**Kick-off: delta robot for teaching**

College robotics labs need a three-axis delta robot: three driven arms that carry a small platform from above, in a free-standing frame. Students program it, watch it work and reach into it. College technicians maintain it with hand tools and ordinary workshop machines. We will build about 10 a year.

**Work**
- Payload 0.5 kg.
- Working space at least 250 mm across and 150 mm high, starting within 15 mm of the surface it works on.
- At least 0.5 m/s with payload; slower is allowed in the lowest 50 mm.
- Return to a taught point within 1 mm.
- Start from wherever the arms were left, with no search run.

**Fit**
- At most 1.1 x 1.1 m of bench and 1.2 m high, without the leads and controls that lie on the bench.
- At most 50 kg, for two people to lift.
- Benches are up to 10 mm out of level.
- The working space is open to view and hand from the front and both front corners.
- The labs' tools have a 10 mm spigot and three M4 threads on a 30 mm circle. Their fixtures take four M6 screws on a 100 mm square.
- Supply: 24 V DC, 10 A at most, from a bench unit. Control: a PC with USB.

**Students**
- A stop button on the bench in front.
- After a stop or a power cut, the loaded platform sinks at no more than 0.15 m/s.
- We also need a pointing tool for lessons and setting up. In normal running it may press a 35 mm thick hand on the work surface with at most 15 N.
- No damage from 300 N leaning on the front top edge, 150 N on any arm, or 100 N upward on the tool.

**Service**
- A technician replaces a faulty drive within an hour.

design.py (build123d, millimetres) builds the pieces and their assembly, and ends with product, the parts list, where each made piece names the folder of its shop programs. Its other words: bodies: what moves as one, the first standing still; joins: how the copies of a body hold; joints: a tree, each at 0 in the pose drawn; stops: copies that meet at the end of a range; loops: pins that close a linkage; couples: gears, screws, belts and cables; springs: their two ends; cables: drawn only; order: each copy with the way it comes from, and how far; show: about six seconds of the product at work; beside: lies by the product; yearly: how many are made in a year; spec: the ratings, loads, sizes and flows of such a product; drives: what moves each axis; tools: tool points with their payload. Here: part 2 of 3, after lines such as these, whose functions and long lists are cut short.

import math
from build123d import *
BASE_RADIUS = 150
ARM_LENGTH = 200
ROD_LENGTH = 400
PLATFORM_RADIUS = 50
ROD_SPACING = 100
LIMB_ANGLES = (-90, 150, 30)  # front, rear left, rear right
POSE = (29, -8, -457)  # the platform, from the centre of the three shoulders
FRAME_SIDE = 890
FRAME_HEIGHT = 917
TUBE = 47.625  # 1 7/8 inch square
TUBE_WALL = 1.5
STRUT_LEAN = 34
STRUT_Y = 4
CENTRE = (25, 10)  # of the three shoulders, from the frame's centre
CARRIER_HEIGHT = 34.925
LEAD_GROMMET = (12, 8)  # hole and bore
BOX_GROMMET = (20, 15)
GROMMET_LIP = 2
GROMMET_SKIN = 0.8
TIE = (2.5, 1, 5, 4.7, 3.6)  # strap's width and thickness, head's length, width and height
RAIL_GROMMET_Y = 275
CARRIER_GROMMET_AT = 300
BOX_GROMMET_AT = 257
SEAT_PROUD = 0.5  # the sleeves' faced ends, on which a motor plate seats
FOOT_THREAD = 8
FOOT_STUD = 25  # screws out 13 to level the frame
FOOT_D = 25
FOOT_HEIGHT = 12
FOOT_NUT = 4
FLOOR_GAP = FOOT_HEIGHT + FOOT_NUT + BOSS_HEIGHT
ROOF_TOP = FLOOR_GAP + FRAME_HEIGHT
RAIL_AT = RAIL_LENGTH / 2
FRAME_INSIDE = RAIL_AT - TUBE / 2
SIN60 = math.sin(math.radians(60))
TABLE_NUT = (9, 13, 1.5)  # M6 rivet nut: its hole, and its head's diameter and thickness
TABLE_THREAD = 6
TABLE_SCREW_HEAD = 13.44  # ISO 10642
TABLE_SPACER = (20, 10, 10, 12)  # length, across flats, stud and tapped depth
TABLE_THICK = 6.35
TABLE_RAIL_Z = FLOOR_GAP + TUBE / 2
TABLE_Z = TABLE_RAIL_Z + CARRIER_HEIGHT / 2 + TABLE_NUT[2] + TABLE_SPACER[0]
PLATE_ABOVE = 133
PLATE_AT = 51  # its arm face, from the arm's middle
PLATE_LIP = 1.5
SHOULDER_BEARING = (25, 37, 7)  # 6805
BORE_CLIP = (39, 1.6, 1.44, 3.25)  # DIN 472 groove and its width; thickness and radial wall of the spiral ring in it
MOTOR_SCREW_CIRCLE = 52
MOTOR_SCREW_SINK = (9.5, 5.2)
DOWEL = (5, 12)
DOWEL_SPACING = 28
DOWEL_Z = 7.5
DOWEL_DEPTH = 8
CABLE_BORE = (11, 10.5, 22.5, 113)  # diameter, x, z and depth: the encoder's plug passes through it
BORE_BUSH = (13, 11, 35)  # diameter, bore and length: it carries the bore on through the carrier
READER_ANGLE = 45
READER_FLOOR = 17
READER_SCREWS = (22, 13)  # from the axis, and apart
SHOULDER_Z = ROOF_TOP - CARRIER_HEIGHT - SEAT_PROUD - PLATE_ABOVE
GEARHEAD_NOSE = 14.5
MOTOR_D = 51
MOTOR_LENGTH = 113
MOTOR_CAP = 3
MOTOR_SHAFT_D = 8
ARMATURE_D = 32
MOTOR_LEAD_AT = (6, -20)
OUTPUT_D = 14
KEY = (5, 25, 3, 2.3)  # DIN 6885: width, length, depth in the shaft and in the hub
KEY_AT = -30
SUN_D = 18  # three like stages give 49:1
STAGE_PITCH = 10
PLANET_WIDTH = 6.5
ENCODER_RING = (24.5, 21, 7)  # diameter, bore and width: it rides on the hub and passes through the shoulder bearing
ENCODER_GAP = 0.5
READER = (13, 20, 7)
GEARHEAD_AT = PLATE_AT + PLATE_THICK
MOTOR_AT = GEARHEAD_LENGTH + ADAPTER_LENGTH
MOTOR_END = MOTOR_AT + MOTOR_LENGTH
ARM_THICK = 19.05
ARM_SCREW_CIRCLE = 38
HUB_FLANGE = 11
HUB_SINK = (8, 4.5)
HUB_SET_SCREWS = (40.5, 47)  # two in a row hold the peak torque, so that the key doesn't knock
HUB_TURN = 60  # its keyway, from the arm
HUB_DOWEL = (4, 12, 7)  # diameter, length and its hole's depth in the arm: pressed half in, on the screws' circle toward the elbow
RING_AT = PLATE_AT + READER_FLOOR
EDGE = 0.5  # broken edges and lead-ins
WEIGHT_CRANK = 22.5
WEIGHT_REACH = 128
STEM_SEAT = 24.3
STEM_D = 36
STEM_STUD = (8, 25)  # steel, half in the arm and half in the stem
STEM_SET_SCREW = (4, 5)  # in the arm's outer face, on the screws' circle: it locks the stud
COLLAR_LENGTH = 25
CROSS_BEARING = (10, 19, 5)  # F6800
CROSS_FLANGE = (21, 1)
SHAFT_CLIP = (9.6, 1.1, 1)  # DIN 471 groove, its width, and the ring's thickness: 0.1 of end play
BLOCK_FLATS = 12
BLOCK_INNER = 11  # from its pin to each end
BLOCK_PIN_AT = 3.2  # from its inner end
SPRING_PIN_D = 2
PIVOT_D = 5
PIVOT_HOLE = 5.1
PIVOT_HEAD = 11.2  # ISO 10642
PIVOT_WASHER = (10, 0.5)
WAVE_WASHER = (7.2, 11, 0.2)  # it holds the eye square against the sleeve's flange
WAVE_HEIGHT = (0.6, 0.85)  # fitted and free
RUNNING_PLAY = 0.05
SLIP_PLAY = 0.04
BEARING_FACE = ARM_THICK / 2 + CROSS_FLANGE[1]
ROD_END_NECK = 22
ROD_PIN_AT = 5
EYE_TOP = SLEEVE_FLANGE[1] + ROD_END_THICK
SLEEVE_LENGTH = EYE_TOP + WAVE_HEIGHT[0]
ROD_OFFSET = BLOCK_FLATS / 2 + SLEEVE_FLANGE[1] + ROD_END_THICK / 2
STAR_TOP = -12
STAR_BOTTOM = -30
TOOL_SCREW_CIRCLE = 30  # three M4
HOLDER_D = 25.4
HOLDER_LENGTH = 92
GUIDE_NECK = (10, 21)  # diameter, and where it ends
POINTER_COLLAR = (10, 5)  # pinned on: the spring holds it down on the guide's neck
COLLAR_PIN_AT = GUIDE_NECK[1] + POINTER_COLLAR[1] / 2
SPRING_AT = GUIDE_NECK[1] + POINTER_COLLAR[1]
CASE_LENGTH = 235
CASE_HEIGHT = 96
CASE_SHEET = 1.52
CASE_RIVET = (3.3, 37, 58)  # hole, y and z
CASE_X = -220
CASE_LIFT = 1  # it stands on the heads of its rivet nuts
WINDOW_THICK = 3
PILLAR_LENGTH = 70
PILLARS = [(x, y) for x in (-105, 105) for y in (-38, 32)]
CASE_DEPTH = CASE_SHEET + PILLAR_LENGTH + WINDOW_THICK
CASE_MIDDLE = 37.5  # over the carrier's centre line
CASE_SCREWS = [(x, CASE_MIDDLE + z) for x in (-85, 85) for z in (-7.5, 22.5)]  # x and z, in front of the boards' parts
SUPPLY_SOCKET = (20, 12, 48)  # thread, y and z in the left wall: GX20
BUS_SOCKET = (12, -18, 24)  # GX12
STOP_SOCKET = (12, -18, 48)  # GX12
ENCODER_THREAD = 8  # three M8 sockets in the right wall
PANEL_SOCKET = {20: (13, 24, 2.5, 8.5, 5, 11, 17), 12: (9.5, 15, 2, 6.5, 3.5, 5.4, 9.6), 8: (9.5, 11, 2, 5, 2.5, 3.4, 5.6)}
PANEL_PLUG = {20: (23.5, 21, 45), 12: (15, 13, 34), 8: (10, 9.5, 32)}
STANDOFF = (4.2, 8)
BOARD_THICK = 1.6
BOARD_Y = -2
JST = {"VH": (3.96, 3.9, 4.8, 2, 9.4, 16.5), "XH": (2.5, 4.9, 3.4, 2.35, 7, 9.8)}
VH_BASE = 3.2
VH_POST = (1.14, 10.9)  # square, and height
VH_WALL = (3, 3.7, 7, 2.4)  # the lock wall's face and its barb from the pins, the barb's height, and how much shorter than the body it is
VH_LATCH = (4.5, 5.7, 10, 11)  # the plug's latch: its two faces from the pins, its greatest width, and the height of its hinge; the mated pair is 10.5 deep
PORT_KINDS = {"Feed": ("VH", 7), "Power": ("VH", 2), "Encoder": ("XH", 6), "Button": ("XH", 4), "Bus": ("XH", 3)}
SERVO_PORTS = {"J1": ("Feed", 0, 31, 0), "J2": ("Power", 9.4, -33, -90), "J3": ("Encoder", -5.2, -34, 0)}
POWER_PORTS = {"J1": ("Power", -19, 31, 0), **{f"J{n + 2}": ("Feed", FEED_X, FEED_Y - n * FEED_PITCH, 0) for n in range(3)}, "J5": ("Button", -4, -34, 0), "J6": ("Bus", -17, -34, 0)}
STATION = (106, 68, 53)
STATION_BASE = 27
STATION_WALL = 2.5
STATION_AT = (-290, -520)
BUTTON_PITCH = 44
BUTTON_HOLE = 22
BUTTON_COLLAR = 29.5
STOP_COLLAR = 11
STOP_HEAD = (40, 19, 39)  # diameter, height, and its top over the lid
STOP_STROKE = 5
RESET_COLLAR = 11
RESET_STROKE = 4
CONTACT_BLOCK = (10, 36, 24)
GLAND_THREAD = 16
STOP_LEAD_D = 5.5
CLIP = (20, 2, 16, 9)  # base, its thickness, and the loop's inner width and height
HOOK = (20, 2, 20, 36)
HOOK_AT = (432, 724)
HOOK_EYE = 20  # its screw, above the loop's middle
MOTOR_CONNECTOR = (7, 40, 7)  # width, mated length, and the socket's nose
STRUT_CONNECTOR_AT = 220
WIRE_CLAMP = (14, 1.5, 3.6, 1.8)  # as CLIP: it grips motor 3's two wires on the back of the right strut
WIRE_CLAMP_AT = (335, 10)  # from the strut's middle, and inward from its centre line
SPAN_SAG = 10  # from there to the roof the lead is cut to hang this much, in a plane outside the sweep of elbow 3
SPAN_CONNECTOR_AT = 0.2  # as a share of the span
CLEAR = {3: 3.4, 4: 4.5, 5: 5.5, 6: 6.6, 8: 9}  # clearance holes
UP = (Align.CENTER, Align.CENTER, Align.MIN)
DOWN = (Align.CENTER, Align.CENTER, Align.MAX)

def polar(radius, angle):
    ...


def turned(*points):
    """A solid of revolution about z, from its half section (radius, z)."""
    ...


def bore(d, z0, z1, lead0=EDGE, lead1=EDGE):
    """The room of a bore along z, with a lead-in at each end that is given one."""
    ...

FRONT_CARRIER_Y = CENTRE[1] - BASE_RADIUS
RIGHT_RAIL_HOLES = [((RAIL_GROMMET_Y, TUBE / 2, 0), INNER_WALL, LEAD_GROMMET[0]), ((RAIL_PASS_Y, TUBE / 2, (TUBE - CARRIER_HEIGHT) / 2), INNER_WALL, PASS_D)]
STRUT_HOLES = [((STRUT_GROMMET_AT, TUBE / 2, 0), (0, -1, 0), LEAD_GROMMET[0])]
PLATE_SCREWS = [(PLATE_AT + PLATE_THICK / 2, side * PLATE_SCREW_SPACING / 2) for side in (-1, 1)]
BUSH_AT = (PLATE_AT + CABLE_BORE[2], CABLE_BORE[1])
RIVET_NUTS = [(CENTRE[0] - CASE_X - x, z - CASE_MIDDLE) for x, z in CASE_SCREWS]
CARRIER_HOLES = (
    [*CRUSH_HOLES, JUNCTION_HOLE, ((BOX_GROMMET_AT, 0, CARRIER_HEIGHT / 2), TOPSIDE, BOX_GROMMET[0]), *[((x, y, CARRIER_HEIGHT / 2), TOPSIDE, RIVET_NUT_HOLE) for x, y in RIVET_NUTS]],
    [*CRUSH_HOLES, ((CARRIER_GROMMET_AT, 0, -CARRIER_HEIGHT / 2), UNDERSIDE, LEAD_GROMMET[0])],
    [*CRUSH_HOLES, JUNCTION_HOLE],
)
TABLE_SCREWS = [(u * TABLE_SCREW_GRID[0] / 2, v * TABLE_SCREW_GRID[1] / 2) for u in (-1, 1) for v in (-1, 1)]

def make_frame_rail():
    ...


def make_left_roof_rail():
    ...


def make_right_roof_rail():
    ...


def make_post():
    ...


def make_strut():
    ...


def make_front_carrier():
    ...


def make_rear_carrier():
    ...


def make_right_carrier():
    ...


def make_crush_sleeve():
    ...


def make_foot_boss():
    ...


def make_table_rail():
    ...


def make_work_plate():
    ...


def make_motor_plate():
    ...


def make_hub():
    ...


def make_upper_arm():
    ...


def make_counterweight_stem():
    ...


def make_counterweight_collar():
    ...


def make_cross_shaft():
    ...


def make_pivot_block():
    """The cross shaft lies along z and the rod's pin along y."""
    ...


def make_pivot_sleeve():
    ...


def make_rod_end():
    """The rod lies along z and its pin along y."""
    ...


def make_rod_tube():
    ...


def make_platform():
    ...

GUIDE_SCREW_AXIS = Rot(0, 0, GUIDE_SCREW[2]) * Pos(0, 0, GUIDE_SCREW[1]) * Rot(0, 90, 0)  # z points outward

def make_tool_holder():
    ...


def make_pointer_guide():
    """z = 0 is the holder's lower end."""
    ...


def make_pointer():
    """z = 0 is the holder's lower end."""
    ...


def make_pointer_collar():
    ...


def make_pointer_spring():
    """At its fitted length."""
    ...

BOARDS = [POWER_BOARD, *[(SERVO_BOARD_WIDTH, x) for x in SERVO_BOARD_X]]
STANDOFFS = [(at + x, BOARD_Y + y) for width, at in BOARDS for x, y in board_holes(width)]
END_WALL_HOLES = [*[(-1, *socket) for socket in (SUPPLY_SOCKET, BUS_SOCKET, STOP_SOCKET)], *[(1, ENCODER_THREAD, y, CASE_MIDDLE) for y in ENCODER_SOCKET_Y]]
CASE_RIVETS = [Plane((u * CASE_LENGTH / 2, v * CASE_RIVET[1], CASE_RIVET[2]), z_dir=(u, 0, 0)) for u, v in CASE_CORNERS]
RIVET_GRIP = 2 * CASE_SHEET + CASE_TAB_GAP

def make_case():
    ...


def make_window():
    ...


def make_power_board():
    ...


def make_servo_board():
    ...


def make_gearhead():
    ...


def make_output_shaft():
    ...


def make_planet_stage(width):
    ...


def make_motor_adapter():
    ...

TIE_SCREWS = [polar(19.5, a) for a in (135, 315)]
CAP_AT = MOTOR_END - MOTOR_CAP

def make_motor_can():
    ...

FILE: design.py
def make_armature():
    pinion = GEARHEAD_NOSE + 3 * STAGE_PITCH + 0.3
    with BuildPart() as armature:
        with Locations((0, 0, pinion)):
            Cylinder(SUN_D / 2, PLANET_WIDTH, align=DOWN)
            Cylinder(MOTOR_SHAFT_D / 2, MOTOR_END + 4 - pinion, align=UP)
        chamfer(armature.edges().sort_by(Axis.Z)[-1], EDGE)
        with Locations((0, 0, MOTOR_AT + 6)):  # windings
            Cylinder(ARMATURE_D / 2 - 3, 82, align=UP)
        with BuildSketch(Plane.XY.offset(MOTOR_AT + 14)):  # slotted stack
            Circle(ARMATURE_D / 2)
            with PolarLocations(ARMATURE_D / 2, 11):
                Rectangle(4, 2, mode=Mode.SUBTRACT)
        extrude(amount=66)
        with Locations((0, 0, CAP_AT - 4)):  # commutator
            Cylinder(8, 14, align=DOWN)
    return armature.part


def tie_screw():
    with BuildPart(mode=Mode.PRIVATE) as screw:
        Cylinder(4, 2.5, align=UP)
        fillet(screw.edges().sort_by(Axis.Z)[-1], 1.2)
        Cylinder(2, MOTOR_LENGTH - 1.5, align=DOWN)
        with BuildSketch(Plane.XY.offset(2.5)):
            RegularPolygon(1.25, 6, major_radius=False)
        extrude(amount=-1.5, mode=Mode.SUBTRACT)
    return screw.part


def make_motor_cap():
    with BuildPart() as cap:
        with Locations((0, 0, CAP_AT)):
            Cylinder(MOTOR_D / 2, MOTOR_CAP, align=UP)
            chamfer(cap.edges().sort_by(Axis.Z)[-1], EDGE)
            Cylinder(12.5, MOTOR_CAP + 3, align=UP)  # bearing boss
            fillet(cap.edges().sort_by(Axis.Z)[-1], 1.2)
            with PolarLocations(14.1, 2, start_angle=45):  # brushes in their holders
                Box(12, 7, 15, align=DOWN)
            Hole((MOTOR_SHAFT_D + RUNNING_PLAY) / 2, 2 * MOTOR_CAP + 1)
        with Locations((0, 0, MOTOR_END)):
            with Locations((0, 0, 3)):
                Hole(6, 1)
            with Locations(*TIE_SCREWS):  # each in its sink
                Hole(4.8, 1.5)
                with Locations((0, 0, -1.5)):
                    add(tie_screw())
            with PolarLocations(18, 2, start_angle=45):
                Hole(2, 2.5)
            with Locations(polar(18, 180), polar(14, 0), polar(14, -28)):
                Hole(1.2, 2)
            with Locations(polar(17.5, 168), polar(17.5, 5)):  # dimples
                Hole(1.3, 0.5)
    return cap.part


def make_lead_outlet():
    with BuildPart() as outlet:
        with Locations(Pos(*MOTOR_LEAD_AT, MOTOR_END) * Rot(0, 0, 17)):
            Box(10, 6, 2, align=UP)
        fillet(outlet.edges().filter_by(Axis.Z), 1)
    return outlet.part


def make_key():
    with BuildPart() as key:
        with BuildSketch():
            SlotOverall(KEY[1], KEY[0])
        extrude(amount=KEY[0])
        chamfer(key.edges().group_by(Axis.Z)[0] + key.edges().group_by(Axis.Z)[-1], 0.3)
    return key.part


def make_encoder_ring():
    with BuildPart() as ring:
        Cylinder(ENCODER_RING[0] / 2, ENCODER_RING[2], align=UP)
        add(bore(ENCODER_RING[1], 0, ENCODER_RING[2]), mode=Mode.SUBTRACT)
    return ring.part


def make_encoder_reader():
    with BuildPart() as reader:
        with Locations((ENCODER_RING[0] / 2 + ENCODER_GAP, 0)):
            Box(*READER, align=(Align.MIN, Align.CENTER, Align.MIN))
        fillet(reader.edges().filter_by(Axis.Z), 1.5)
        with Locations(*[(READER_SCREWS[0], side * READER_SCREWS[1] / 2) for side in (-1, 1)]):
            Hole(3.2 / 2)
    return reader.part


# ================================================================ Bought: bearings and fasteners
def make_inner_ring(d, shoulder, width):
    with BuildPart() as ring:
        Cylinder(shoulder / 2, width, align=UP)
        add(bore(d, 0, width, 0.3, 0.3), mode=Mode.SUBTRACT)
    return ring.part


def make_outer_ring(shoulder, d, width, flange=None):
    """With its seals, which lie 0.3 under each face."""
    with BuildPart() as ring:
        Cylinder(d / 2, width, align=UP)
        if flange:
            with Locations((0, 0, width)):
                Cylinder(flange[0] / 2, flange[1], align=DOWN)
        Hole(shoulder / 2 + RUNNING_PLAY)
        with Locations((0, 0, 0), (0, 0, width)):
            Cylinder(d / 2 - 1.25, 0.6, mode=Mode.SUBTRACT)
    return ring.part


def make_shaft_circlip():
    inner = SHAFT_CLIP[0] / 2
    with BuildPart() as ring:
        with BuildSketch():
            with Locations((0, 0.4)):
                Circle(inner + 1.4)
            with Locations((0, -3)):
                Rectangle(8.4, 6, align=(Align.CENTER, Align.MAX))
            Circle(inner + 3.3, mode=Mode.INTERSECT)
            Circle(inner, mode=Mode.SUBTRACT)
            Rectangle(2.4, 12, align=(Align.CENTER, Align.MAX), mode=Mode.SUBTRACT)
            with Locations((-2.7, -6), (2.7, -6)):
                Circle(0.75, mode=Mode.SUBTRACT)
        extrude(amount=SHAFT_CLIP[2])
    return ring.part


def make_bore_circlip():
    """Two turns of flat wire without lugs, so that it bears on the bearing's outer ring alone; one turn crosses between its ends."""
    groove, _, thick, wall = BORE_CLIP
    with BuildPart() as ring:
        Cylinder(groove / 2, thick, align=UP)
        Hole(groove / 2 - wall)
        with Locations((0, -groove / 2, 0), (0, -groove / 2, thick)):
            Box(2 * wall, groove / 2, thick / 2, mode=Mode.SUBTRACT)
    return ring.part


HEX_KEY = {3: 2.5, 4: 3, 5: 4, 8: 6}


def hex_socket(across, top, depth):
    with BuildPart(mode=Mode.PRIVATE) as socket:
        with BuildSketch(Plane.XY.offset(top)):
            RegularPolygon(across / 2, 6, major_radius=False)
        extrude(amount=-depth)
    return socket.part


def shank(d, length):
    return [(d / 2, 0.12 * d - length), (0.38 * d, -length), (0, -length)]


def make_cap_screw(d, length):
    head = {4: 7, 5: 8.5, 8: 13}[d] / 2
    with BuildPart() as screw:
        add(turned((0, d), (head - d / 10, d), (head, 0.9 * d), (head, 0), (d / 2, 0), *shank(d, length)))
        add(hex_socket(HEX_KEY[d], d, 0.55 * d), mode=Mode.SUBTRACT)
    return screw.part


def make_button_screw(d, length):
    head, height = 0.95 * d, 0.55 * d
    with BuildPart() as screw:
        add(turned((0, height), (0.4 * head, height), (0.91 * head, 0.4 * height), (head, 0.15 * height), (head, 0), (d / 2, 0), *shank(d, length)))
        add(hex_socket(d / 2 + 0.5, height, 0.6 * height), mode=Mode.SUBTRACT)
    return screw.part


def make_countersunk_screw(d, head, length):
    with BuildPart() as screw:
        add(turned((0, 0), (head / 2, 0), (d / 2, (d - head) / 2), *shank(d, length)))
        add(hex_socket(d - 2, 0, 0.44 * d), mode=Mode.SUBTRACT)
    return screw.part


def make_set_screw(d, length):
    with BuildPart() as screw:
        add(turned((0, 0), (d / 2, 0), *shank(d, length)))
        add(hex_socket(d / 2, 0, 0.39 * length), mode=Mode.SUBTRACT)
    return screw.part


def make_washer(inside, outside, thick):
    with BuildPart() as washer:
        Cylinder(outside / 2, thick, align=UP)
        Hole(inside / 2)
    return washer.part


def make_wave_washer():
    """Three waves, at its fitted height."""
    inside, outside, thick = WAVE_WASHER
    rise = (WAVE_HEIGHT[0] - thick) / 2
    rims = [Edge.make_spline([(*polar(d / 2, a), rise + polar(rise, 3 * a)[0]) for a in range(0, 360, 10)], periodic=True) for d in (inside, outside)]
    with BuildPart() as washer:
        extrude(Face.make_surface_from_curves(*rims), amount=thick, dir=(0, 0, 1))
    return washer.part


def make_nut(d, across, height):
    corner = across / 2 / SIN60
    with BuildPart() as nut:
        add(turned((d / 2, 0), (across / 2, 0), (corner, 0.12 * height), (corner, 0.88 * height), (across / 2, height), (d / 2, height)))
        add(hex_socket(across, height, height), mode=Mode.INTERSECT)
    return nut.part


def make_dome_nut():
    with BuildPart() as nut:
        Cylinder(3.8, 10, align=UP)
        fillet(nut.edges().sort_by(Axis.Z)[-1], 3.6)
        add(make_nut(PIVOT_D, 8, 4))
        Cylinder(PIVOT_D / 2, 6, align=UP, mode=Mode.SUBTRACT)
    return nut.part


def make_dowel(d, length):
    with BuildPart() as dowel:
        Cylinder(d / 2, length, align=UP)
        chamfer(dowel.edges().filter_by(GeomType.CIRCLE), d / 10)
    return dowel.part


def make_spring_pin(d, length):
    with BuildPart() as pin:
        Cylinder(d / 2, length)
        chamfer(pin.edges().filter_by(GeomType.CIRCLE), 0.1 * d)
        Hole(0.3 * d)
        with Locations((0, -d / 2)):
            Box(0.12 * d, d, length, mode=Mode.SUBTRACT)
    return pin.part


def make_stud(d, length):
    with BuildPart() as stud:
        add(turned((0, 0), (d / 2, 0), *shank(d, length)))
    return stud.part


def make_blind_rivet():
    """As set: its body has swollen to fill the hole."""
    r, back = CASE_RIVET[0] / 2, -RIVET_GRIP
    with BuildPart() as rivet:
        add(turned((1, 1.3), (2.2, 1.05), (3.35, 0.45), (3.35, 0), (r, 0), (r, back), (2.3, back - 0.6), (2.3, back - 1.6), (1.7, back - 3.2), (1.4, back - 4.4), (0, back - 4.4), (0, 0.4), (1, 0.4)))
    return rivet.part


def make_foot_stud():
    with BuildPart() as stud:
        with Locations((0, 0, 3 - FOOT_HEIGHT)):
            Cylinder(FOOT_THREAD / 2, FOOT_STUD + FOOT_HEIGHT - 3, align=UP)
        chamfer(stud.edges().sort_by(Axis.Z)[-1], 0.75)
    return stud.part


def make_foot_base():
    with BuildPart() as base:
        with Locations((0, 0, -FOOT_HEIGHT)):
            Cylinder(FOOT_D / 2, 4, align=UP)
            fillet(base.edges().sort_by(Axis.Z)[-1], 1.5)
            with Locations((0, 0, 4)):
                Cone(0.42 * FOOT_D, 8.5, 2, align=UP)
        add(hex_socket(14, 0, 6))
        Cylinder(FOOT_THREAD / 2, FOOT_HEIGHT - 3, align=DOWN, mode=Mode.SUBTRACT)
    return base.part


def make_rivet_nut():
    with BuildPart() as nut:
        add(turned((2.1, CASE_LIFT), (4.5, CASE_LIFT), (4.5, 0), (2.98, 0), (2.98, -9.6), (2.55, -10), (2, -10), (2, -5.5), (2.1, -5.5)))
    return nut.part


def make_table_nut():
    """At its length as set; the fold behind the wall is left out"""
    (hole, head, thick), r = TABLE_NUT, TABLE_THREAD / 2
    body = hole / 2 - 0.02
    with BuildPart() as nut:
        add(turned((3.6, thick), (head / 2, thick), (head / 2, 0), (body, 0), (body, -10.6), (body - 0.4, -11), (r, -11), (r, -4.5), (3.6, -4.5)))
    return nut.part


def make_table_spacer():
    length, across, stud, depth = TABLE_SPACER
    with BuildPart() as spacer:
        add(hex_socket(across, length, length))
        add(make_stud(TABLE_THREAD, stud))
        with Locations((0, 0, length)):
            Hole(TABLE_THREAD / 2, depth)
    return spacer.part


def make_standoff():
    with BuildPart() as standoff:
        Cylinder(STANDOFF[0] / 2, STANDOFF[1], align=UP)
        Hole(3 / 2)
    return standoff.part


def make_pillar():
    with BuildPart() as pillar:
        add(hex_socket(5.5, PILLAR_LENGTH, PILLAR_LENGTH))
        with Locations((0, 0, 0), (0, 0, PILLAR_LENGTH)):
            Cylinder(3 / 2, 16, mode=Mode.SUBTRACT)
    return pillar.part


# ================================================================ Bought: electrical fittings
def make_grommet(hole, inside, skin=0):
    """For a closed tube: a lip outside the wall, and a barb that is pushed through it."""
    r, back = hole / 2, -TUBE_WALL
    with BuildPart() as grommet:
        add(turned((0, GROMMET_LIP), (r + GROMMET_LIP / 2, GROMMET_LIP), (r + GROMMET_LIP, GROMMET_LIP / 2), (r + GROMMET_LIP, 0), (r, 0), (r, back),
                   (r + 0.8, back), (r + 0.8, back - 0.5), (r - 0.5, back - GROMMET_LIP), (0, back - GROMMET_LIP)))
        with Locations((0, 0, GROMMET_LIP - skin)):
            Cylinder(inside / 2, TUBE_WALL + 2 * GROMMET_LIP, align=DOWN, mode=Mode.SUBTRACT)
    return grommet.part


def make_cable_tie(bundle):
    """Drawn tight round a lead along z, behind its grommet."""
    width, thick, *head = TIE
    with BuildPart() as tie:
        Cylinder(bundle / 2 + thick, width, align=DOWN)
        with Locations((0, bundle / 2 + thick / 2)):
            Box(head[0], head[2], head[1], align=(Align.CENTER, Align.MIN, Align.MAX))
        Hole(bundle / 2)
    return tie.part


def make_bore_bush():
    with BuildPart() as bush:
        Cylinder(BORE_BUSH[0] / 2, BORE_BUSH[2], align=DOWN)
        Hole(BORE_BUSH[1] / 2)
        chamfer(bush.edges().filter_by(GeomType.CIRCLE), 0.3)
    return bush.part


def jst_size(kind):
    series, pins = PORT_KINDS[kind]
    pitch, more, back, front, height, mated = JST[series]
    return (pins - 1) * pitch + more, back, front, height, mated


def vh_posts(kind, play=0):
    with BuildPart(mode=Mode.PRIVATE) as posts:
        with GridLocations(JST["VH"][0], 0, PORT_KINDS[kind][1], 1):
            Box(VH_POST[0] + play, VH_POST[0] + play, VH_POST[1] + play, align=UP)
    return posts.part


def make_vh_socket(kind):
    length, back, front, height, _ = jst_size(kind)
    face, barb, catch, shorter = VH_WALL
    with BuildPart() as socket:
        with Locations((0, (front - back) / 2)):
            Box(length, back + front, VH_BASE, align=UP)
        with BuildSketch(Plane.YZ):  # lock wall
            Polygon((front, 0), (face, 0), (face, catch), (barb, catch), (face - 0.3, height), (front, height), align=None)
        extrude(amount=(length - shorter) / 2, both=True)
        add(vh_posts(kind))
    return socket.part


def make_vh_plug(kind):
    length, back, front, _, mated = jst_size(kind)
    (face, _, catch, shorter), (inner, outer, widest, pivot) = VH_WALL, VH_LATCH
    body, hook, tooth = front - 0.1, face + 0.1, catch - 0.1
    with BuildPart() as plug:
        with Locations((0, (body - back) / 2, VH_BASE)):
            Box(length, back + body, mated - VH_BASE, align=UP)
        with BuildSketch(Plane.YZ):  # latch: it hooks under the barb, and lets go when its top is pressed
            Polygon((body, pivot), (inner, pivot), (inner, tooth), (hook, tooth), (inner, tooth - 2), (outer, tooth - 2), (outer, mated), (inner, mated),
                    (inner, pivot + 1), (body, pivot + 1), align=None)
        extrude(amount=min(widest, length - shorter) / 2, both=True)
        add(vh_posts(kind, 0.1), mode=Mode.SUBTRACT)
    return plug.part


def make_xh_socket(kind):
    length, back, front, height, _ = jst_size(kind)
    with BuildPart() as socket:
        with Locations((0, (front - back) / 2)):
            Box(length, back + front, height, align=UP)
            with Locations((0, 0, 2)):
                Box(length - 1.4, back + front - 1.4, height, align=UP, mode=Mode.SUBTRACT)
        with Locations((0, front, 2)):  # keyway
            Box(2.1, 2, height, align=UP, mode=Mode.SUBTRACT)
    return socket.part


def make_xh_plug(kind):
    length, back, front, _, mated = jst_size(kind)
    with BuildPart() as plug:
        with Locations((0, (front - back) / 2, 2)):
            Box(length - 1.5, back + front - 1.5, mated - 2, align=UP)
        with Locations((0, front - 1, 2)):  # key
            Box(2, 2, mated - 2, align=UP)
    return plug.part


def make_panel_socket(d, pins):
    """z = 0 is the panel's inner face."""
    front, flange, thick, back, cup, circle, inside = PANEL_SOCKET[d]
    with BuildPart() as socket:
        Cylinder(d / 2, front, align=UP)
        Cylinder(flange / 2, thick, align=DOWN)
        Cylinder(d / 2, back, align=DOWN)
        with Locations((0, 0, 1)):
            Cylinder(inside / 2, front, align=UP, mode=Mode.SUBTRACT)
        with Locations((0, 0, -back)):  # solder cups
            with PolarLocations(circle / 2, pins):
                Cylinder(d / 16, cup, align=DOWN)
    return socket.part


def make_panel_plug(d):
    """Plugged in, its cable clamp at the far end."""
    (ring, body, length), front, sleeve = PANEL_PLUG[d], PANEL_SOCKET[d][0], PANEL_SOCKET[d][-1] / 2 - 0.15
    with BuildPart() as plug:
        add(turned((0, 1), (sleeve, 1), (sleeve, front), (d / 2, front), (d / 2, 4.5), (ring / 2, 4.5), (ring / 2, front + 3),
                   (body / 2, front + 3), (body / 2, length - 11), (body / 2 - 2, length - 7), (body / 2 - 2, length + 1), (0, length + 1)))
    return plug.part


def make_bench_plug():
    """Three 4 mm pins, 19 apart, along x."""
    with BuildPart() as plug:
        Box(24, 50, 12, align=(Align.MIN, Align.CENTER, Align.MIN))
        fillet(plug.edges().filter_by(Axis.X), 4)
        with BuildSketch(Plane.YZ.offset(24)):
            with Locations((0, 6)), GridLocations(19, 0, 3, 1):
                Circle(2)
        extrude(amount=18)
    return plug.part


def station_shell(height):
    """A tray that is open upward."""
    with BuildPart(mode=Mode.PRIVATE) as shell:
        with BuildSketch():
            RectangleRounded(*STATION[:2], 5)
        extrude(amount=height)
        fillet(shell.edges().group_by(Axis.Z)[0], 2)
        with BuildSketch(Plane.XY.offset(STATION_WALL)):
            RectangleRounded(STATION[0] - 2 * STATION_WALL, STATION[1] - 2 * STATION_WALL, 5 - STATION_WALL)
        extrude(amount=height, mode=Mode.SUBTRACT)
    return shell.part


GLAND_AT = Location(Plane((-STATION[0] / 2, 0, STATION_BASE / 2), z_dir=(-1, 0, 0)))


def make_station_base():
    with BuildPart() as base:
        add(station_shell(STATION_BASE))
        with Locations(GLAND_AT):
            Cylinder(GLAND_THREAD / 2 + 2.5, 8, align=DOWN)
            Hole(GLAND_THREAD / 2, 8)
    return base.part


def make_station_lid():
    """z = 0 is its outer face."""
    with BuildPart() as lid:
        with Locations(Rot(180, 0, 0)):
            add(station_shell(STATION[2] - STATION_BASE))
        with GridLocations(BUTTON_PITCH, 0, 2, 1):
            Hole(BUTTON_HOLE / 2 + 0.1)
        with GridLocations(STATION[0] - 13, STATION[1] - 13, 2, 2):  # sunk lid screws
            Hole(3, 1.5)
    return lid.part


def make_gland():
    with BuildPart() as gland:
        add(turned((0, -8), (GLAND_THREAD / 2, -8), (GLAND_THREAD / 2, 0), (7.6, 0), (7.6, 5.5), (10.6, 5.5), (10.6, 19), (10, 20), (7.6, 25), (0, 25)))
        add(hex_socket(19, 3.5, 3.5))
        Hole(STOP_LEAD_D / 2)
    return gland.part


def button_body(height, inside, depth):
    """z = 0 is the lid's outer face; a ring under the lid holds it."""
    with BuildPart(mode=Mode.PRIVATE) as body:
        Cylinder(BUTTON_COLLAR / 2, height, align=UP)
        fillet(body.edges().sort_by(Axis.Z)[-1], 1.2)
        Cylinder(BUTTON_HOLE / 2, 10, align=DOWN)
        with Locations((0, 0, -STATION_WALL)):
            Cylinder(BUTTON_COLLAR / 2, 6.5, align=DOWN)
        with Locations((0, 0, height)):
            Hole(inside / 2, depth)
    return body.part


def contact_blocks(count):
    with BuildPart(mode=Mode.PRIVATE) as blocks:
        with Locations((0, 0, -10)):
            with GridLocations(CONTACT_BLOCK[0], 0, count, 1):
                Box(*CONTACT_BLOCK, align=DOWN)
    return blocks.part


def make_stop_body():
    with BuildPart() as body:
        add(button_body(STOP_COLLAR, 18.3, STOP_STROKE + 4))
    return body.part


def make_stop_head():
    d, height, top = STOP_HEAD
    with BuildPart() as head:
        with Locations((0, 0, top)):
            Cylinder(d / 2, height, align=DOWN)
            fillet(head.edges().sort_by(Axis.Z)[-1], height / 2)
            Cylinder(9, top - STOP_COLLAR + 4, align=DOWN)
    return head.part


def make_stop_contacts():
    with BuildPart() as contacts:
        add(contact_blocks(2))
    return contacts.part


def make_reset_body():
    with BuildPart() as body:
        add(button_body(RESET_COLLAR, 22.3, RESET_STROKE + 5))
        add(contact_blocks(1))
    return body.part


def make_reset_button():
    with BuildPart() as button:
        with Locations((0, 0, RESET_COLLAR)):
            Cylinder(11, 5, align=DOWN)
        fillet(button.edges().sort_by(Axis.Z)[-1], 0.8)
    return button.part


def make_earth_terminal():
    """Its barrel is bent up clear of the floor."""
    with BuildPart() as terminal:
        with BuildSketch():
            Circle(4)
            Rectangle(8, 3.3, align=(Align.MIN, Align.CENTER))
            Circle(2.15, mode=Mode.SUBTRACT)
        extrude(amount=0.75)
        with Locations(Plane((7, 0, 2.3), z_dir=(1, 0, 0))):
            Cylinder(2.15, 10, align=UP)
    return terminal.part

def make_cable_clip(base, thick, width, height):
    """The leads run along y."""
    with BuildPart() as clip:
        with BuildSketch(Plane.XZ):
            RectangleRounded(width + 2 * thick, height + 2 * thick, 1, align=(Align.CENTER, Align.MIN))
            with Locations((0, thick)):
                RectangleRounded(width, height, 1, align=(Align.CENTER, Align.MIN), mode=Mode.SUBTRACT)
        extrude(amount=base / 4, both=True)
        Box(width + 3 * thick, base, thick, align=UP)
    return clip.part


def make_wire_clamp():
    """Snapped shut on two wires, which run along y."""
    base, thick, width, height = WIRE_CLAMP
    with BuildPart() as clamp:
        Box(base, base, thick, align=UP)
        Box(width + 2 * thick, base / 2, height + 2 * thick, align=UP)
        fillet(clamp.edges().filter_by(Axis.Y).group_by(Axis.Z)[-1], 1)
        with Locations((0, 0, thick)):
            Box(width, base, height, align=UP, mode=Mode.SUBTRACT)
    return clamp.part


def make_coil_hook():
    """Its eye lies on the head of a rivet nut."""
    base, thick, width, _ = HOOK
    with BuildPart() as hook:
        add(make_cable_clip(*HOOK))
        with BuildSketch(Plane.XY.offset(CASE_LIFT)):
            with Locations((HOOK_EYE, 0)):
                Circle(base / 4)
                Rectangle(HOOK_EYE - width / 2 - thick / 2, base / 2, align=(Align.MAX, Align.CENTER))
                Circle(CLEAR[4] / 2, mode=Mode.SUBTRACT)
        extrude(amount=thick)
    return hook.part


def connector_nose(play):
    """Its one cut corner is the key."""
    with BuildSketch(mode=Mode.PRIVATE) as nose:
        Rectangle(5.4 + play, 3.4 + play)
        chamfer(nose.vertices().group_by(Axis.Y)[-1].sort_by(Axis.X)[-1], 1)
    return nose.sketch


def make_motor_plug():
    """On the motor's own wires, which enter at z = 0; its pins stand in its shroud."""
    width, length, nose = MOTOR_CONNECTOR
    with BuildPart() as plug:
        Box(width, width, (length + nose) / 2, align=UP)
        fillet(plug.edges().filter_by(Axis.Z), 1)
        with BuildSketch(Plane.XY.offset((length - nose) / 2)):
            add(connector_nose(0.1))
        extrude(amount=nose, mode=Mode.SUBTRACT)
    return plug.part


def make_motor_socket():
    width, length, nose = MOTOR_CONNECTOR
    with BuildPart() as socket:
        with Locations((0, 0, length)):
            Box(width, width, (length - nose) / 2, align=DOWN)
        fillet(socket.edges().filter_by(Axis.Z), 1)
        with BuildSketch(Plane.XY.offset((length - nose) / 2)):
            add(connector_nose(0))
        extrude(amount=nose)
    return socket.part


def make_bus_adapter():
    with BuildPart() as adapter:
        Box(45, 18, 10, align=(Align.MIN, Align.CENTER, Align.MIN))
        fillet(adapter.edges().filter_by(Axis.X), 2)
        with Locations((51, 0, 5)):  # USB A
            Box(12, 12, 4.5)
    return adapter.part


# ================================================================ Places
def solve_limb(k, platform):
    """Arm angle below level, the rods' heading in the arm's plane, and their swing out of it."""
    c, s = polar(1, LIMB_ANGLES[k])
    x = platform[0] * c + platform[1] * s + PLATFORM_RADIUS - BASE_RADIUS
    side, y = platform[0] * s - platform[1] * c, platform[2]
    span = math.hypot(x, y)
    arm = math.degrees(math.atan2(-y, x) - math.acos((ARM_LENGTH**2 + span**2 + side**2 - ROD_LENGTH**2) / (2 * ARM_LENGTH * span)))
    elbow = polar(ARM_LENGTH, -arm)
    return arm, math.degrees(math.atan2(y - elbow[1], x - elbow[0])), math.degrees(math.asin(side / ROD_LENGTH))


LIMBS = range(3)
SIDES = (-1, 1)
FLIP = Rot(180, 0, 0)
ARM_ANGLES, ROD_HEADINGS, ROD_SWINGS = zip(*[solve_limb(k, POSE) for k in LIMBS])
MIDDLE = Pos(*CENTRE, SHOULDER_Z)
# On a shoulder, elbow or wrist, z lies along the axis, toward the motor
SHOULDERS = [MIDDLE * Rot(0, 0, a) * Pos(BASE_RADIUS, 0, 0) * Rot(90, 0, 0) for a in LIMB_ANGLES]
CARRIERS = [Pos(*CENTRE, ROOF_TOP - CARRIER_HEIGHT / 2) * Rot(0, 0, a - 90) * Pos(0, BASE_RADIUS, 0) for a in LIMB_ANGLES]
PLATES = [at * Pos(0, 0, PLATE_AT) for at in SHOULDERS]
READERS = [at * Rot(0, 0, READER_ANGLE) * Pos(0, 0, READER_FLOOR) for at in PLATES]
MOTORS = [at * Pos(0, 0, GEARHEAD_AT) for at in SHOULDERS]
ARMS = [at * Rot(0, 0, -a) for at, a in zip(SHOULDERS, ARM_ANGLES)]
HUBS = [at * Rot(0, 0, HUB_TURN) for at in ARMS]
OUTPUTS = [at * Pos(0, 0, GEARHEAD_AT) for at in HUBS]
WEIGHTS = [at * Location(Plane((0, 0, 0), x_dir=(0, 0, 1), z_dir=(*polar(1, 180 + WEIGHT_CRANK), 0))) for at in ARMS]
ELBOWS = [ARMS[k] * Pos(ARM_LENGTH, 0, 0) * Rot(0, 0, ARM_ANGLES[k] + ROD_HEADINGS[k]) for k in LIMBS]
WRISTS = [ELBOWS[k] * Rot(0, -ROD_SWINGS[k], 0) * Pos(ROD_LENGTH, 0, 0) * Rot(0, ROD_SWINGS[k], 0) for k in LIMBS]
CROSSES = ELBOWS + WRISTS
CROSS_BEARINGS = [at * turn * Pos(0, 0, BEARING_FACE - CROSS_BEARING[2]) for at in CROSSES for turn in (FLIP, Pos())]
BLOCKS = [at * Pos(0, 0, side * ROD_SPACING / 2) * Rot(0, 90 - 90 * side, 0) for at in CROSSES for side in SIDES]
PIVOTS = [at * Rot(-90, 0, 0) * Pos(0, 0, BLOCK_FLATS / 2) for at in BLOCKS]  # z along the pin, from the outer flat
RODS = [ELBOWS[k] * Pos(0, ROD_OFFSET, side * ROD_SPACING / 2) * Rot(0, 90 - ROD_SWINGS[k], 0) for k in LIMBS for side in SIDES]
ROD_ENDS = RODS + [at * Pos(0, 0, ROD_LENGTH) * Rot(0, 180, 0) for at in RODS]
PLATFORM = MIDDLE * Pos(*POSE) * Rot(0, 0, LIMB_ANGLES[0])
POINTER = PLATFORM * Pos(0, 0, STAR_BOTTOM - HOLDER_LENGTH)
BASE_RAILS, ROOF_RAILS = ([Pos(0, 0, z) * Rot(0, 0, a) * Pos(0, -RAIL_AT, 0) for a in (0, 180, 270, 90)] for z in (FLOOR_GAP + TUBE / 2, ROOF_TOP - TUBE / 2))
POSTS = [Pos(side * RAIL_AT, RAIL_AT, FLOOR_GAP + FRAME_HEIGHT / 2) * Rot(0, -90, 0) for side in SIDES]
STRUTS = [Pos(side * RAIL_AT, STRUT_Y, FLOOR_GAP + FRAME_HEIGHT / 2) * Rot(STRUT_LEAN, 0, 0) * Rot(0, -90, 0) for side in SIDES]
FEET = [Pos(x * RAIL_AT, y * RAIL_AT, FOOT_HEIGHT) for x in SIDES for y in SIDES]
CRUSHES = [at * Pos(x, y, CARRIER_HEIGHT / 2) for at in CARRIERS for x, y in PLATE_SCREWS]
CASE = Pos(CASE_X, FRONT_CARRIER_Y + CASE_MIDDLE, ROOF_TOP + CASE_LIFT + CASE_HEIGHT / 2) * Rot(90, 0, 0)
CASE_FLOOR = [CASE * Pos(x, CASE_SHEET - CASE_HEIGHT / 2, z) * Rot(-90, 0, 0) for x, z in CASE_SCREWS]
BOARD_PLACES = [CASE * Pos(x, BOARD_Y, STANDOFF[1]) for _, x in BOARDS]
PORTS = {(n, ref): (kind, at * Pos(x, y, BOARD_THICK) * Rot(0, 0, turn)) for n, at in enumerate(BOARD_PLACES) for ref, (kind, x, y, turn) in (SERVO_PORTS if n else POWER_PORTS).items()}
SUPPLY_AT, BUS_AT, STATION_INLET_AT, *ENCODER_INLETS = (CASE * Pos(side * CASE_LENGTH / 2, y, z) * Rot(0, side * 90, 0) for side, _, y, z in END_WALL_HOLES)
INSIDE = Pos(0, 0, -CASE_SHEET)
STATION_PLACE = Pos(*STATION_AT, 0)
STOP_AT, RESET_AT = (STATION_PLACE * Pos(side * BUTTON_PITCH / 2, 0, STATION[2]) for side in SIDES)
TABLE = Pos(*CENTRE, TABLE_Z)
SPACERS = [TABLE * Pos(x, y, -TABLE_SPACER[0]) for x, y in TABLE_SCREWS]
ROOF_CLIPS = [Pos(-RAIL_AT, y, ROOF_TOP) for y in (-20, 300)] + [Pos(x, RAIL_AT, ROOF_TOP) * Rot(0, 0, 90) for x in (-300, 0, 300)]
CARRIER_CLIPS = [CARRIERS[k] * Pos(x, y, CARRIER_HEIGHT / 2) * Rot(0, 0, 90) for k, x, y in ((0, -100, 0), (1, -20, CABLE_BORE[1]), (2, 150, CABLE_BORE[1]))]
STRUT_CLIPS = [STRUTS[0] * Pos(x, 0, TUBE / 2) * Rot(0, 0, 90) for x in (400, 0, -400)]
CLIPS = ROOF_CLIPS + CARRIER_CLIPS + STRUT_CLIPS
HOOK_PLACE = Location(Plane((HOOK_AT[0], FRAME_SIDE / 2, HOOK_AT[1]), x_dir=(0, 0, 1), z_dir=(0, 1, 0)))
WIRE_CLAMP_PLACE = STRUTS[1] * Location(Plane((WIRE_CLAMP_AT[0], TUBE / 2, WIRE_CLAMP_AT[1]), x_dir=(1, 0, 0), z_dir=(0, 1, 0)))  # y points outward
SPAN_ENDS = ((WIRE_CLAMP_PLACE * Pos(0, WIRE_CLAMP[0], WIRE_CLAMP[1] + WIRE_CLAMP[3] / 2)).position, Vector(FRAME_INSIDE - 20, RAIL_GROMMET_Y, ROOF_TOP - TUBE / 2))


def on_span(part):
    """A point of motor 3's lead where it hangs between the strut and the roof."""
    start, end = SPAN_ENDS
    return start + (end - start) * part - Vector(0, 0, 4 * SPAN_SAG * part * (1 - part))


MOTOR_PLUGS = [  # z runs from the motor toward the frame
    STRUTS[0] * Location(Plane((STRUT_CONNECTOR_AT, (TUBE + MOTOR_CONNECTOR[0]) / 2 + 0.5, 0), x_dir=(0, 0, -1), z_dir=(-1, 0, 0))),
    CARRIERS[1] * Location(Plane((CARRIER_GROMMET_AT, 0, -95), x_dir=(0, 1, 0), z_dir=(0, 0, 1))),
    Location(Plane(on_span(SPAN_CONNECTOR_AT), z_dir=on_span(SPAN_CONNECTOR_AT + 0.1) - on_span(SPAN_CONNECTOR_AT))),
]
SUPPLY_END = Pos(560, 455, 0)
BUS_END = Pos(575, 500, 0)


def mouth(at, hole):
    """Where a grommet sits in a hole of a tube."""
    return at * Location(Plane(hole[0], z_dir=-Vector(hole[1])))


LEAD_GROMMETS = [mouth(STRUTS[0], STRUT_HOLES[0]), mouth(CARRIERS[1], CARRIER_HOLES[1][-1]), mouth(ROOF_RAILS[3], RIGHT_RAIL_HOLES[0])]
LEAD_TIES = [at * Pos(0, 0, -TUBE_WALL - GROMMET_LIP) for at in LEAD_GROMMETS]
STRUT_VENT = mouth(STRUTS[1], STRUT_HOLES[0])


def ports(kind):
    return [at for name, at in PORTS.values() if name == kind]


if __name__ == "__main__":
    rail, post, strut, crush, boss = make_frame_rail(), make_post(), make_strut(), make_crush_sleeve(), make_foot_boss()
    plate, hub, arm, stem, collar = make_motor_plate(), make_hub(), make_upper_arm(), make_counterweight_stem(), make_counterweight_collar()
    shaft, block, sleeve, rod_end, rod = make_cross_shaft(), make_pivot_block(), make_pivot_sleeve(), make_rod_end(), make_rod_tube()
    gearhead, output, adapter = make_gearhead(), make_output_shaft(), make_motor_adapter()
    middle_stage, input_stage = make_planet_stage(PLANET_WIDTH), make_planet_stage(PLANET_WIDTH - 1)
    can, armature, cap, outlet = make_motor_can(), make_armature(), make_motor_cap(), make_lead_outlet()
    key, ring, reader, servo = make_key(), make_encoder_ring(), make_encoder_reader(), make_servo_board()
    shoulder_inner, shoulder_outer = make_inner_ring(SHOULDER_BEARING[0], 28.8, SHOULDER_BEARING[2]), make_outer_ring(28.8, *SHOULDER_BEARING[1:])
    cross_inner, cross_outer = make_inner_ring(CROSS_BEARING[0], 12.8, CROSS_BEARING[2]), make_outer_ring(12.8, *CROSS_BEARING[1:], CROSS_FLANGE)
    bore_clip, shaft_clip, dowel, hub_dowel, dome_nut = make_bore_circlip(), make_shaft_circlip(), make_dowel(*DOWEL), make_dowel(*HUB_DOWEL[:2]), make_dome_nut()
    m8x50, m5x35, m4x16, m4x20 = make_cap_screw(8, 50), make_cap_screw(5, 35), make_cap_screw(4, 16), make_cap_screw(4, 20)
    m4x14, m3x12, m3x8, m3x6 = make_button_screw(4, 14), make_button_screw(3, 12), make_button_screw(3, 8), make_button_screw(3, 6)
    m5x25, m5x5, m5x6 = make_countersunk_screw(PIVOT_D, PIVOT_HEAD, 25), make_set_screw(5, 5), make_set_screw(5, 6)
    m4x5 = make_set_screw(*STEM_SET_SCREW)
    m6x16, table_nut, spacer, wave_washer = make_countersunk_screw(TABLE_THREAD, TABLE_SCREW_HEAD, 16), make_table_nut(), make_table_spacer(), make_wave_washer()
    pivot_washer, foot_nut, rivet = make_washer(PIVOT_HOLE, *PIVOT_WASHER), make_nut(FOOT_THREAD, 13, FOOT_NUT), make_blind_rivet()
    block_pin, rod_pin, stem_stud = make_spring_pin(SPRING_PIN_D, BLOCK_FLATS), make_spring_pin(SPRING_PIN_D, 8), make_stud(*STEM_STUD)
    foot_stud, foot_base, rivet_nut, standoff, pillar = make_foot_stud(), make_foot_base(), make_rivet_nut(), make_standoff(), make_pillar()
    grommet, bush, clip, wire_tie = make_grommet(*LEAD_GROMMET), make_bore_bush(), make_cable_clip(*CLIP), make_cable_tie(4)
    encoder_inlet, encoder_nut, encoder_plug = make_panel_socket(ENCODER_THREAD, 6), make_nut(ENCODER_THREAD, 10, 2), make_panel_plug(ENCODER_THREAD)
    motor_plug, motor_socket = make_motor_plug(), make_motor_socket()
    socket = {kind: make_vh_socket(kind) if series == "VH" else make_xh_socket(kind) for kind, (series, _) in PORT_KINDS.items()}
    plug = {kind: make_vh_plug(kind) if series == "VH" else make_xh_plug(kind) for kind, (series, _) in PORT_KINDS.items()}

    assembly = Compound(children=[
        *[at * rail for at in BASE_RAILS + [roof * Rot(0, 180, 0) for roof in ROOF_RAILS[:2]]],  # Frame rail
        ROOF_RAILS[2] * make_left_roof_rail(),  # Left roof rail-1
        ROOF_RAILS[3] * make_right_roof_rail(),  # Right roof rail-1
        *[at * post for at in POSTS],  # Post
        *[at * strut for at in STRUTS],  # Strut
        CARRIERS[0] * make_front_carrier(),  # Front carrier-1
        CARRIERS[1] * make_rear_carrier(),  # Rear carrier-1
        CARRIERS[2] * make_right_carrier(),  # Right carrier-1
        *[at * Pos(0, 0, -CARRIER_HEIGHT - SEAT_PROUD) * crush for at in CRUSHES],  # Crush sleeve
        *[at * Pos(0, 0, FOOT_NUT) * boss for at in FEET],  # Foot boss
        *[at * foot_stud for at in FEET],  # Foot stud
        *[at * foot_base for at in FEET],  # Foot base
        *[at * foot_nut for at in FEET],  # Foot nut
        Pos(0, CENTRE[1], TABLE_RAIL_Z) * make_table_rail(),  # Table rail-1
        *[at * Pos(0, 0, -TABLE_NUT[2]) * table_nut for at in SPACERS],  # Table nut
        *[at * spacer for at in SPACERS],  # Table spacer
        TABLE * make_work_plate(),  # Work plate-1
        *[TABLE * Pos(x, y, TABLE_THICK) * m6x16 for x, y in TABLE_SCREWS],  # Table screw
        *[at * plate for at in PLATES],  # Motor plate
        *[at * m8x50 for at in CRUSHES],  # Plate screw
        *[at * Pos(side * DOWEL_SPACING / 2, PLATE_ABOVE - DOWEL_DEPTH, DOWEL_Z) * Rot(-90, 0, 0) * dowel for at in PLATES for side in SIDES],  # Dowel
        *[at * Pos(*BUSH_AT, CARRIER_HEIGHT / 2) * bush for at in CARRIERS],  # Bore bush
        *[at * Pos(0, 0, PLATE_LIP) * shoulder_outer for at in PLATES],  # Shoulder bearing outer
        *[at * Pos(0, 0, PLATE_LIP) * shoulder_inner for at in PLATES],  # Shoulder bearing inner
        *[at * Pos(0, 0, PLATE_LIP + SHOULDER_BEARING[2]) * bore_clip for at in PLATES],  # Bore circlip
        *[at * reader for at in READERS],  # Encoder reader
        *[at * Pos(READER_SCREWS[0], side * READER_SCREWS[1] / 2, READER[2]) * m3x12 for at in READERS for side in SIDES],  # Reader screw
        *[at * Pos(0, 0, RING_AT) * ring for at in HUBS],  # Encoder ring
        *[at * gearhead for at in MOTORS],  # Gearhead
        *[at * output for at in OUTPUTS],  # Output shaft
        *[at * Pos(0, 0, GEARHEAD_NOSE + 0.3 + STAGE_PITCH) * middle_stage for at in MOTORS],  # Middle stage
        *[at * Pos(0, 0, GEARHEAD_NOSE + 0.3 + 2 * STAGE_PITCH) * input_stage for at in MOTORS],  # Input stage
        *[at * adapter for at in MOTORS],  # Motor adapter
        *[at * can for at in MOTORS],  # Motor can
        *[at * armature for at in MOTORS],  # Armature
        *[at * cap for at in MOTORS],  # Motor cap
        *[at * outlet for at in MOTORS],  # Lead outlet
        *[at * Pos(OUTPUT_D / 2 - KEY[2], 0, KEY_AT) * Rot(0, 90, 0) * key for at in OUTPUTS],  # Key
        *[at * Pos(*polar(MOTOR_SCREW_CIRCLE / 2, 90 * n), MOTOR_SCREW_SINK[1]) * FLIP * m5x35 for at in PLATES for n in range(4)],  # Motor screw
        *[at * hub for at in HUBS],  # Hub
        *[at * Pos(0, OUTPUT_D / 2 + 5, z) * Rot(-90, 0, 0) * m5x5 for at in HUBS for z in HUB_SET_SCREWS],  # Hub set screw
        *[at * Pos(ARM_SCREW_CIRCLE / 2, 0, (ARM_THICK - HUB_DOWEL[1]) / 2) * hub_dowel for at in ARMS],  # Hub dowel
        *[at * Pos(*polar(ARM_SCREW_CIRCLE / 2, 120 * n), ARM_THICK / 2 + HUB_FLANGE - HUB_SINK[1]) * m4x16 for at in HUBS for n in range(3)],  # Hub screw
        *[at * arm for at in ARMS],  # Upper arm
        *[at * stem for at in WEIGHTS],  # Counterweight stem
        *[at * Pos(0, 0, STEM_SEAT + STEM_STUD[1] / 2) * stem_stud for at in WEIGHTS],  # Stem stud
        *[at * Pos(-STEM_STUD[0] / 2 - STEM_SET_SCREW[1], 0, ARM_SCREW_CIRCLE / 2) * Rot(0, -90, 0) * m4x5 for at in WEIGHTS],  # Stem set screw
        *[at * Pos(0, 0, WEIGHT_REACH - COLLAR_LENGTH) * collar for at in WEIGHTS],  # Counterweight collar
        *[at * Pos(STEM_D / 2 - SLIP_PLAY + 6, 0, WEIGHT_REACH - COLLAR_LENGTH / 2) * Rot(0, 90, 0) * m5x6 for at in WEIGHTS],  # Collar set screw
        *[at * cross_outer for at in CROSS_BEARINGS],  # Cross bearing outer
        *[at * cross_inner for at in CROSS_BEARINGS],  # Cross bearing inner
        *[at * shaft for at in CROSSES],  # Cross shaft
        *[at * Pos(0, 0, BEARING_FACE) * shaft_clip for at in CROSSES],  # Shaft circlip
        *[at * block for at in BLOCKS],  # Pivot block
        *[at * Pos(0, 0, BLOCK_PIN_AT - BLOCK_INNER) * Rot(90, 0, 0) * block_pin for at in BLOCKS],  # Block pin
        *[at * Pos(0, 0, -BLOCK_FLATS) * FLIP * m5x25 for at in PIVOTS],  # Pivot screw
        *[at * sleeve for at in PIVOTS],  # Pivot sleeve
        *[at * Pos(0, 0, EYE_TOP) * wave_washer for at in PIVOTS],  # Wave washer
        *[at * Pos(0, 0, SLEEVE_LENGTH) * pivot_washer for at in PIVOTS],  # Pivot washer
        *[at * Pos(0, 0, SLEEVE_LENGTH + PIVOT_WASHER[1]) * dome_nut for at in PIVOTS],  # Dome nut
        *[at * rod_end for at in ROD_ENDS],  # Rod end
        *[at * Pos(0, 0, ROD_END_NECK) * rod for at in RODS],  # Rod tube
        *[at * Pos(0, 0, ROD_END_NECK + ROD_PIN_AT) * Rot(0, 90, 0) * rod_pin for at in ROD_ENDS],  # Rod pin
        PLATFORM * make_platform(),  # Platform-1
        PLATFORM * Pos(0, 0, STAR_BOTTOM) * make_tool_holder(),  # Tool holder-1
        *[PLATFORM * Pos(*polar(TOOL_SCREW_CIRCLE / 2, 120 * n), STAR_TOP - HUB_SINK[1]) * m4x20 for n in range(3)],  # Tool screw
        POINTER * make_pointer_guide(),  # Pointer guide-1
        POINTER * GUIDE_SCREW_AXIS * Pos(0, 0, HOLDER_D / 2) * m3x8,  # Guide screw-1
        POINTER * make_pointer(),  # Pointer-1
        POINTER * Pos(0, 0, GUIDE_NECK[1]) * make_pointer_collar(),  # Pointer collar-1
        POINTER * Pos(0, 0, COLLAR_PIN_AT) * Rot(90, 0, 0) * make_spring_pin(SPRING_PIN_D, POINTER_COLLAR[0]),  # Pointer pin-1
        POINTER * Pos(0, 0, SPRING_AT) * make_pointer_spring(),  # Pointer spring-1
        *[CARRIERS[0] * Pos(x, y, CARRIER_HEIGHT / 2) * rivet_nut for x, y in RIVET_NUTS],  # Rivet nut
        CASE * make_case(),  # Case-1
        *[CASE * Location(at) * rivet for at in CASE_RIVETS],  # Case rivet
        CASE_FLOOR[0] * make_earth_terminal(),  # Earth terminal-1
        *[at * Pos(0, 0, 0 if n else 0.75) * m4x14 for n, at in enumerate(CASE_FLOOR)],  # Case screw
        *[CASE * Pos(x, y) * standoff for x, y in STANDOFFS],  # Standoff
        BOARD_PLACES[0] * make_power_board(),  # Power board-1
        *[at * servo for at in BOARD_PLACES[1:]],  # Servo board
        *[CASE * Pos(x, y, STANDOFF[1] + BOARD_THICK) * m3x6 for x, y in STANDOFFS],  # Board screw
        *[at * socket["Feed"] for at in ports("Feed")],  # Feed socket
        *[at * plug["Feed"] for at in ports("Feed")],  # Feed plug
        *[at * socket["Power"] for at in ports("Power")],  # Power socket
        *[at * plug["Power"] for at in ports("Power")],  # Power plug
        *[at * socket["Encoder"] for at in ports("Encoder")],  # Encoder socket
        *[at * plug["Encoder"] for at in ports("Encoder")],  # Encoder plug
        ports("Button")[0] * socket["Button"],  # Button socket-1
        ports("Button")[0] * plug["Button"],  # Button plug-1
        ports("Bus")[0] * socket["Bus"],  # Bus socket-1
        ports("Bus")[0] * plug["Bus"],  # Bus plug-1
        *[CASE * Pos(x, y, CASE_SHEET) * pillar for x, y in PILLARS],  # Pillar
        *[CASE * Pos(x, y, z) * turn * m3x8 for z, turn in ((0, FLIP), (CASE_DEPTH, Pos())) for x, y in PILLARS],  # Pillar screw
        CASE * Pos(0, 0, CASE_DEPTH - WINDOW_THICK) * make_window(),  # Window-1
        SUPPLY_AT * INSIDE * make_panel_socket(SUPPLY_SOCKET[0], 3),  # Supply inlet-1
        SUPPLY_AT * make_nut(SUPPLY_SOCKET[0], 23, 2),  # Supply inlet nut-1
        SUPPLY_AT * INSIDE * make_panel_plug(SUPPLY_SOCKET[0]),  # Supply lead plug-1
        SUPPLY_END * make_bench_plug(),  # Bench plug-1
        BUS_AT * INSIDE * make_panel_socket(BUS_SOCKET[0], 4),  # Bus inlet-1
        BUS_AT * make_nut(BUS_SOCKET[0], 14, 2),  # Bus inlet nut-1
        BUS_AT * INSIDE * make_panel_plug(BUS_SOCKET[0]),  # Bus lead plug-1
        BUS_END * make_bus_adapter(),  # Bus adapter-1
        *[at * INSIDE * encoder_inlet for at in ENCODER_INLETS],  # Encoder inlet
        *[at * encoder_nut for at in ENCODER_INLETS],  # Encoder inlet nut
        *[at * INSIDE * encoder_plug for at in ENCODER_INLETS],  # Encoder lead plug
        STATION_INLET_AT * INSIDE * make_panel_socket(STOP_SOCKET[0], 5),  # Stop inlet-1
        STATION_INLET_AT * make_nut(STOP_SOCKET[0], 14, 2),  # Stop inlet nut-1
        STATION_INLET_AT * INSIDE * make_panel_plug(STOP_SOCKET[0]),  # Stop lead plug-1
        STATION_PLACE * make_station_base(),  # Station base-1
        STATION_PLACE * Pos(0, 0, STATION[2]) * make_station_lid(),  # Station lid-1
        STATION_PLACE * GLAND_AT * make_gland(),  # Station gland-1
        STOP_AT * make_stop_body(),  # Stop body-1
        STOP_AT * make_stop_head(),  # Stop head-1
        STOP_AT * make_stop_contacts(),  # Stop contacts-1
        RESET_AT * make_reset_body(),  # Reset body-1
        RESET_AT * make_reset_button(),  # Reset button-1
        *[at * grommet for at in LEAD_GROMMETS],  # Lead grommet
        *[at * wire_tie for at in LEAD_TIES[:2]],  # Wire tie
        LEAD_TIES[2] * make_cable_tie(5),  # Lead tie-1
        STRUT_VENT * make_grommet(*LEAD_GROMMET, GROMMET_SKIN),  # Blind grommet-1
        CARRIERS[0] * Pos(BOX_GROMMET_AT, 0, CARRIER_HEIGHT / 2) * make_grommet(*BOX_GROMMET),  # Box grommet-1
        *[at * clip for at in CLIPS],  # Cable clip
        WIRE_CLAMP_PLACE * make_wire_clamp(),  # Wire clamp-1
        HOOK_PLACE * Pos(HOOK_EYE, 0) * rivet_nut,  # Rivet nut-5
        HOOK_PLACE * make_coil_hook(),  # Coil hook-1
        HOOK_PLACE * Pos(HOOK_EYE, 0, CASE_LIFT + HOOK[1]) * m4x14,  # Hook screw-1
        *[at * motor_plug for at in MOTOR_PLUGS],  # Motor plug
        *[at * motor_socket for at in MOTOR_PLUGS],  # Motor socket
    ])


# ================================================================ Product
def point(at, x=0, y=0, z=0):
    return [round(v, 4) for v in (at * Pos(x, y, z)).position]


def way(at, x=0, y=0, z=0):
    return [round(v, 6) for v in (at * Pos(x, y, z)).position - at.position]


def copies(names, *numbers):
    return [f"{name}-{n}" for name in names.split(", ") for n in numbers or (1,)]


def share(names, k, each=1):
    """The copies that belong to the k-th of several like assemblies."""
    return copies(names, *range(k * each + 1, (k + 1) * each + 1))


def made(name, material, finish, **more):
    return {name: {"folder": name.lower().replace(" ", "_"), "material": material, "finish": finish, **more}}


def thread(d, pitch, z0, z1, x=0, y=0, male=False):
    return {"male": male, "d": d, "pitch": pitch, "from": [x, y, z0], "to": [x, y, z1]}


STEEL, ALUMINIUM = "mild steel S235", "aluminium 6061-T6"
WHITE, RED, BRIGHT = "#f0eef2 paint", "#6e0f1c anodised aluminium", "aluminium"
GEARMOTOR = "brushed DC motor 24 V 40 W with planetary gearbox 62 mm, 49:1, 65 rpm, 4 N m"
ENCODER = "absolute magnetic ring encoder 24.5 mm, 5 V, 14 bit SSI, with its lead"
CROSS_BEARING_NAME = "flanged ball bearing F6800 ZZ 10 x 19 x 5"
FOOT = "levelling foot, fixed base M8 x 25, base 25, 100 kg"
STOP_STATION = "control station 106 x 68: emergency stop, 40 mm head, twist release, 2 NC, and reset button, 1 NO, 3 A"
STOP_CONNECTOR = "GX aviation connector GX12-5, panel socket and plug, 5 A"
ENCODER_CONNECTOR = "circular connector M8, 6 pins, keyed, panel socket and plug, 1.5 A"
MOTOR_COUPLING = "in-line connector, 2 poles, keyed and latching, plug and socket, 5 A"
SUPPLY_CONNECTOR = "GX aviation connector GX20-3, panel socket and plug, 10 A"
BUS_CONNECTOR = "GX aviation connector GX12-4, panel socket and plug, 5 A"

PIECES = {}
for name in ("Frame rail", "Left roof rail", "Right roof rail", "Post", "Strut", "Front carrier", "Rear carrier", "Right carrier", "Table rail", "Crush sleeve", "Foot boss"):
    PIECES |= made(name, STEEL, WHITE)
for name in ("Motor plate", "Hub", "Pivot block", "Rod tube", "Tool holder", "Work plate"):
    PIECES |= made(name, ALUMINIUM, BRIGHT)

for name in ("Upper arm", "Platform"):
    PIECES |= made(name, ALUMINIUM, RED)
for name in ("Counterweight stem", "Counterweight collar"):
    PIECES |= made(name, STEEL, "#6e0f1c paint")
for name in ("Cross shaft", "Pointer", "Pointer collar"):
    PIECES |= made(name, "stainless steel 303", "stainless steel")
for name in ("Pivot sleeve", "Pointer guide"):
    PIECES |= made(name, "phosphor bronze", "bronze")
PIECES |= made("Pointer spring", "spring steel", "steel")
PIECES |= made("Rod end", STEEL, "zinc steel")
PIECES |= made("Case", "aluminium 5052-H32", "#a9a8a6 paint")
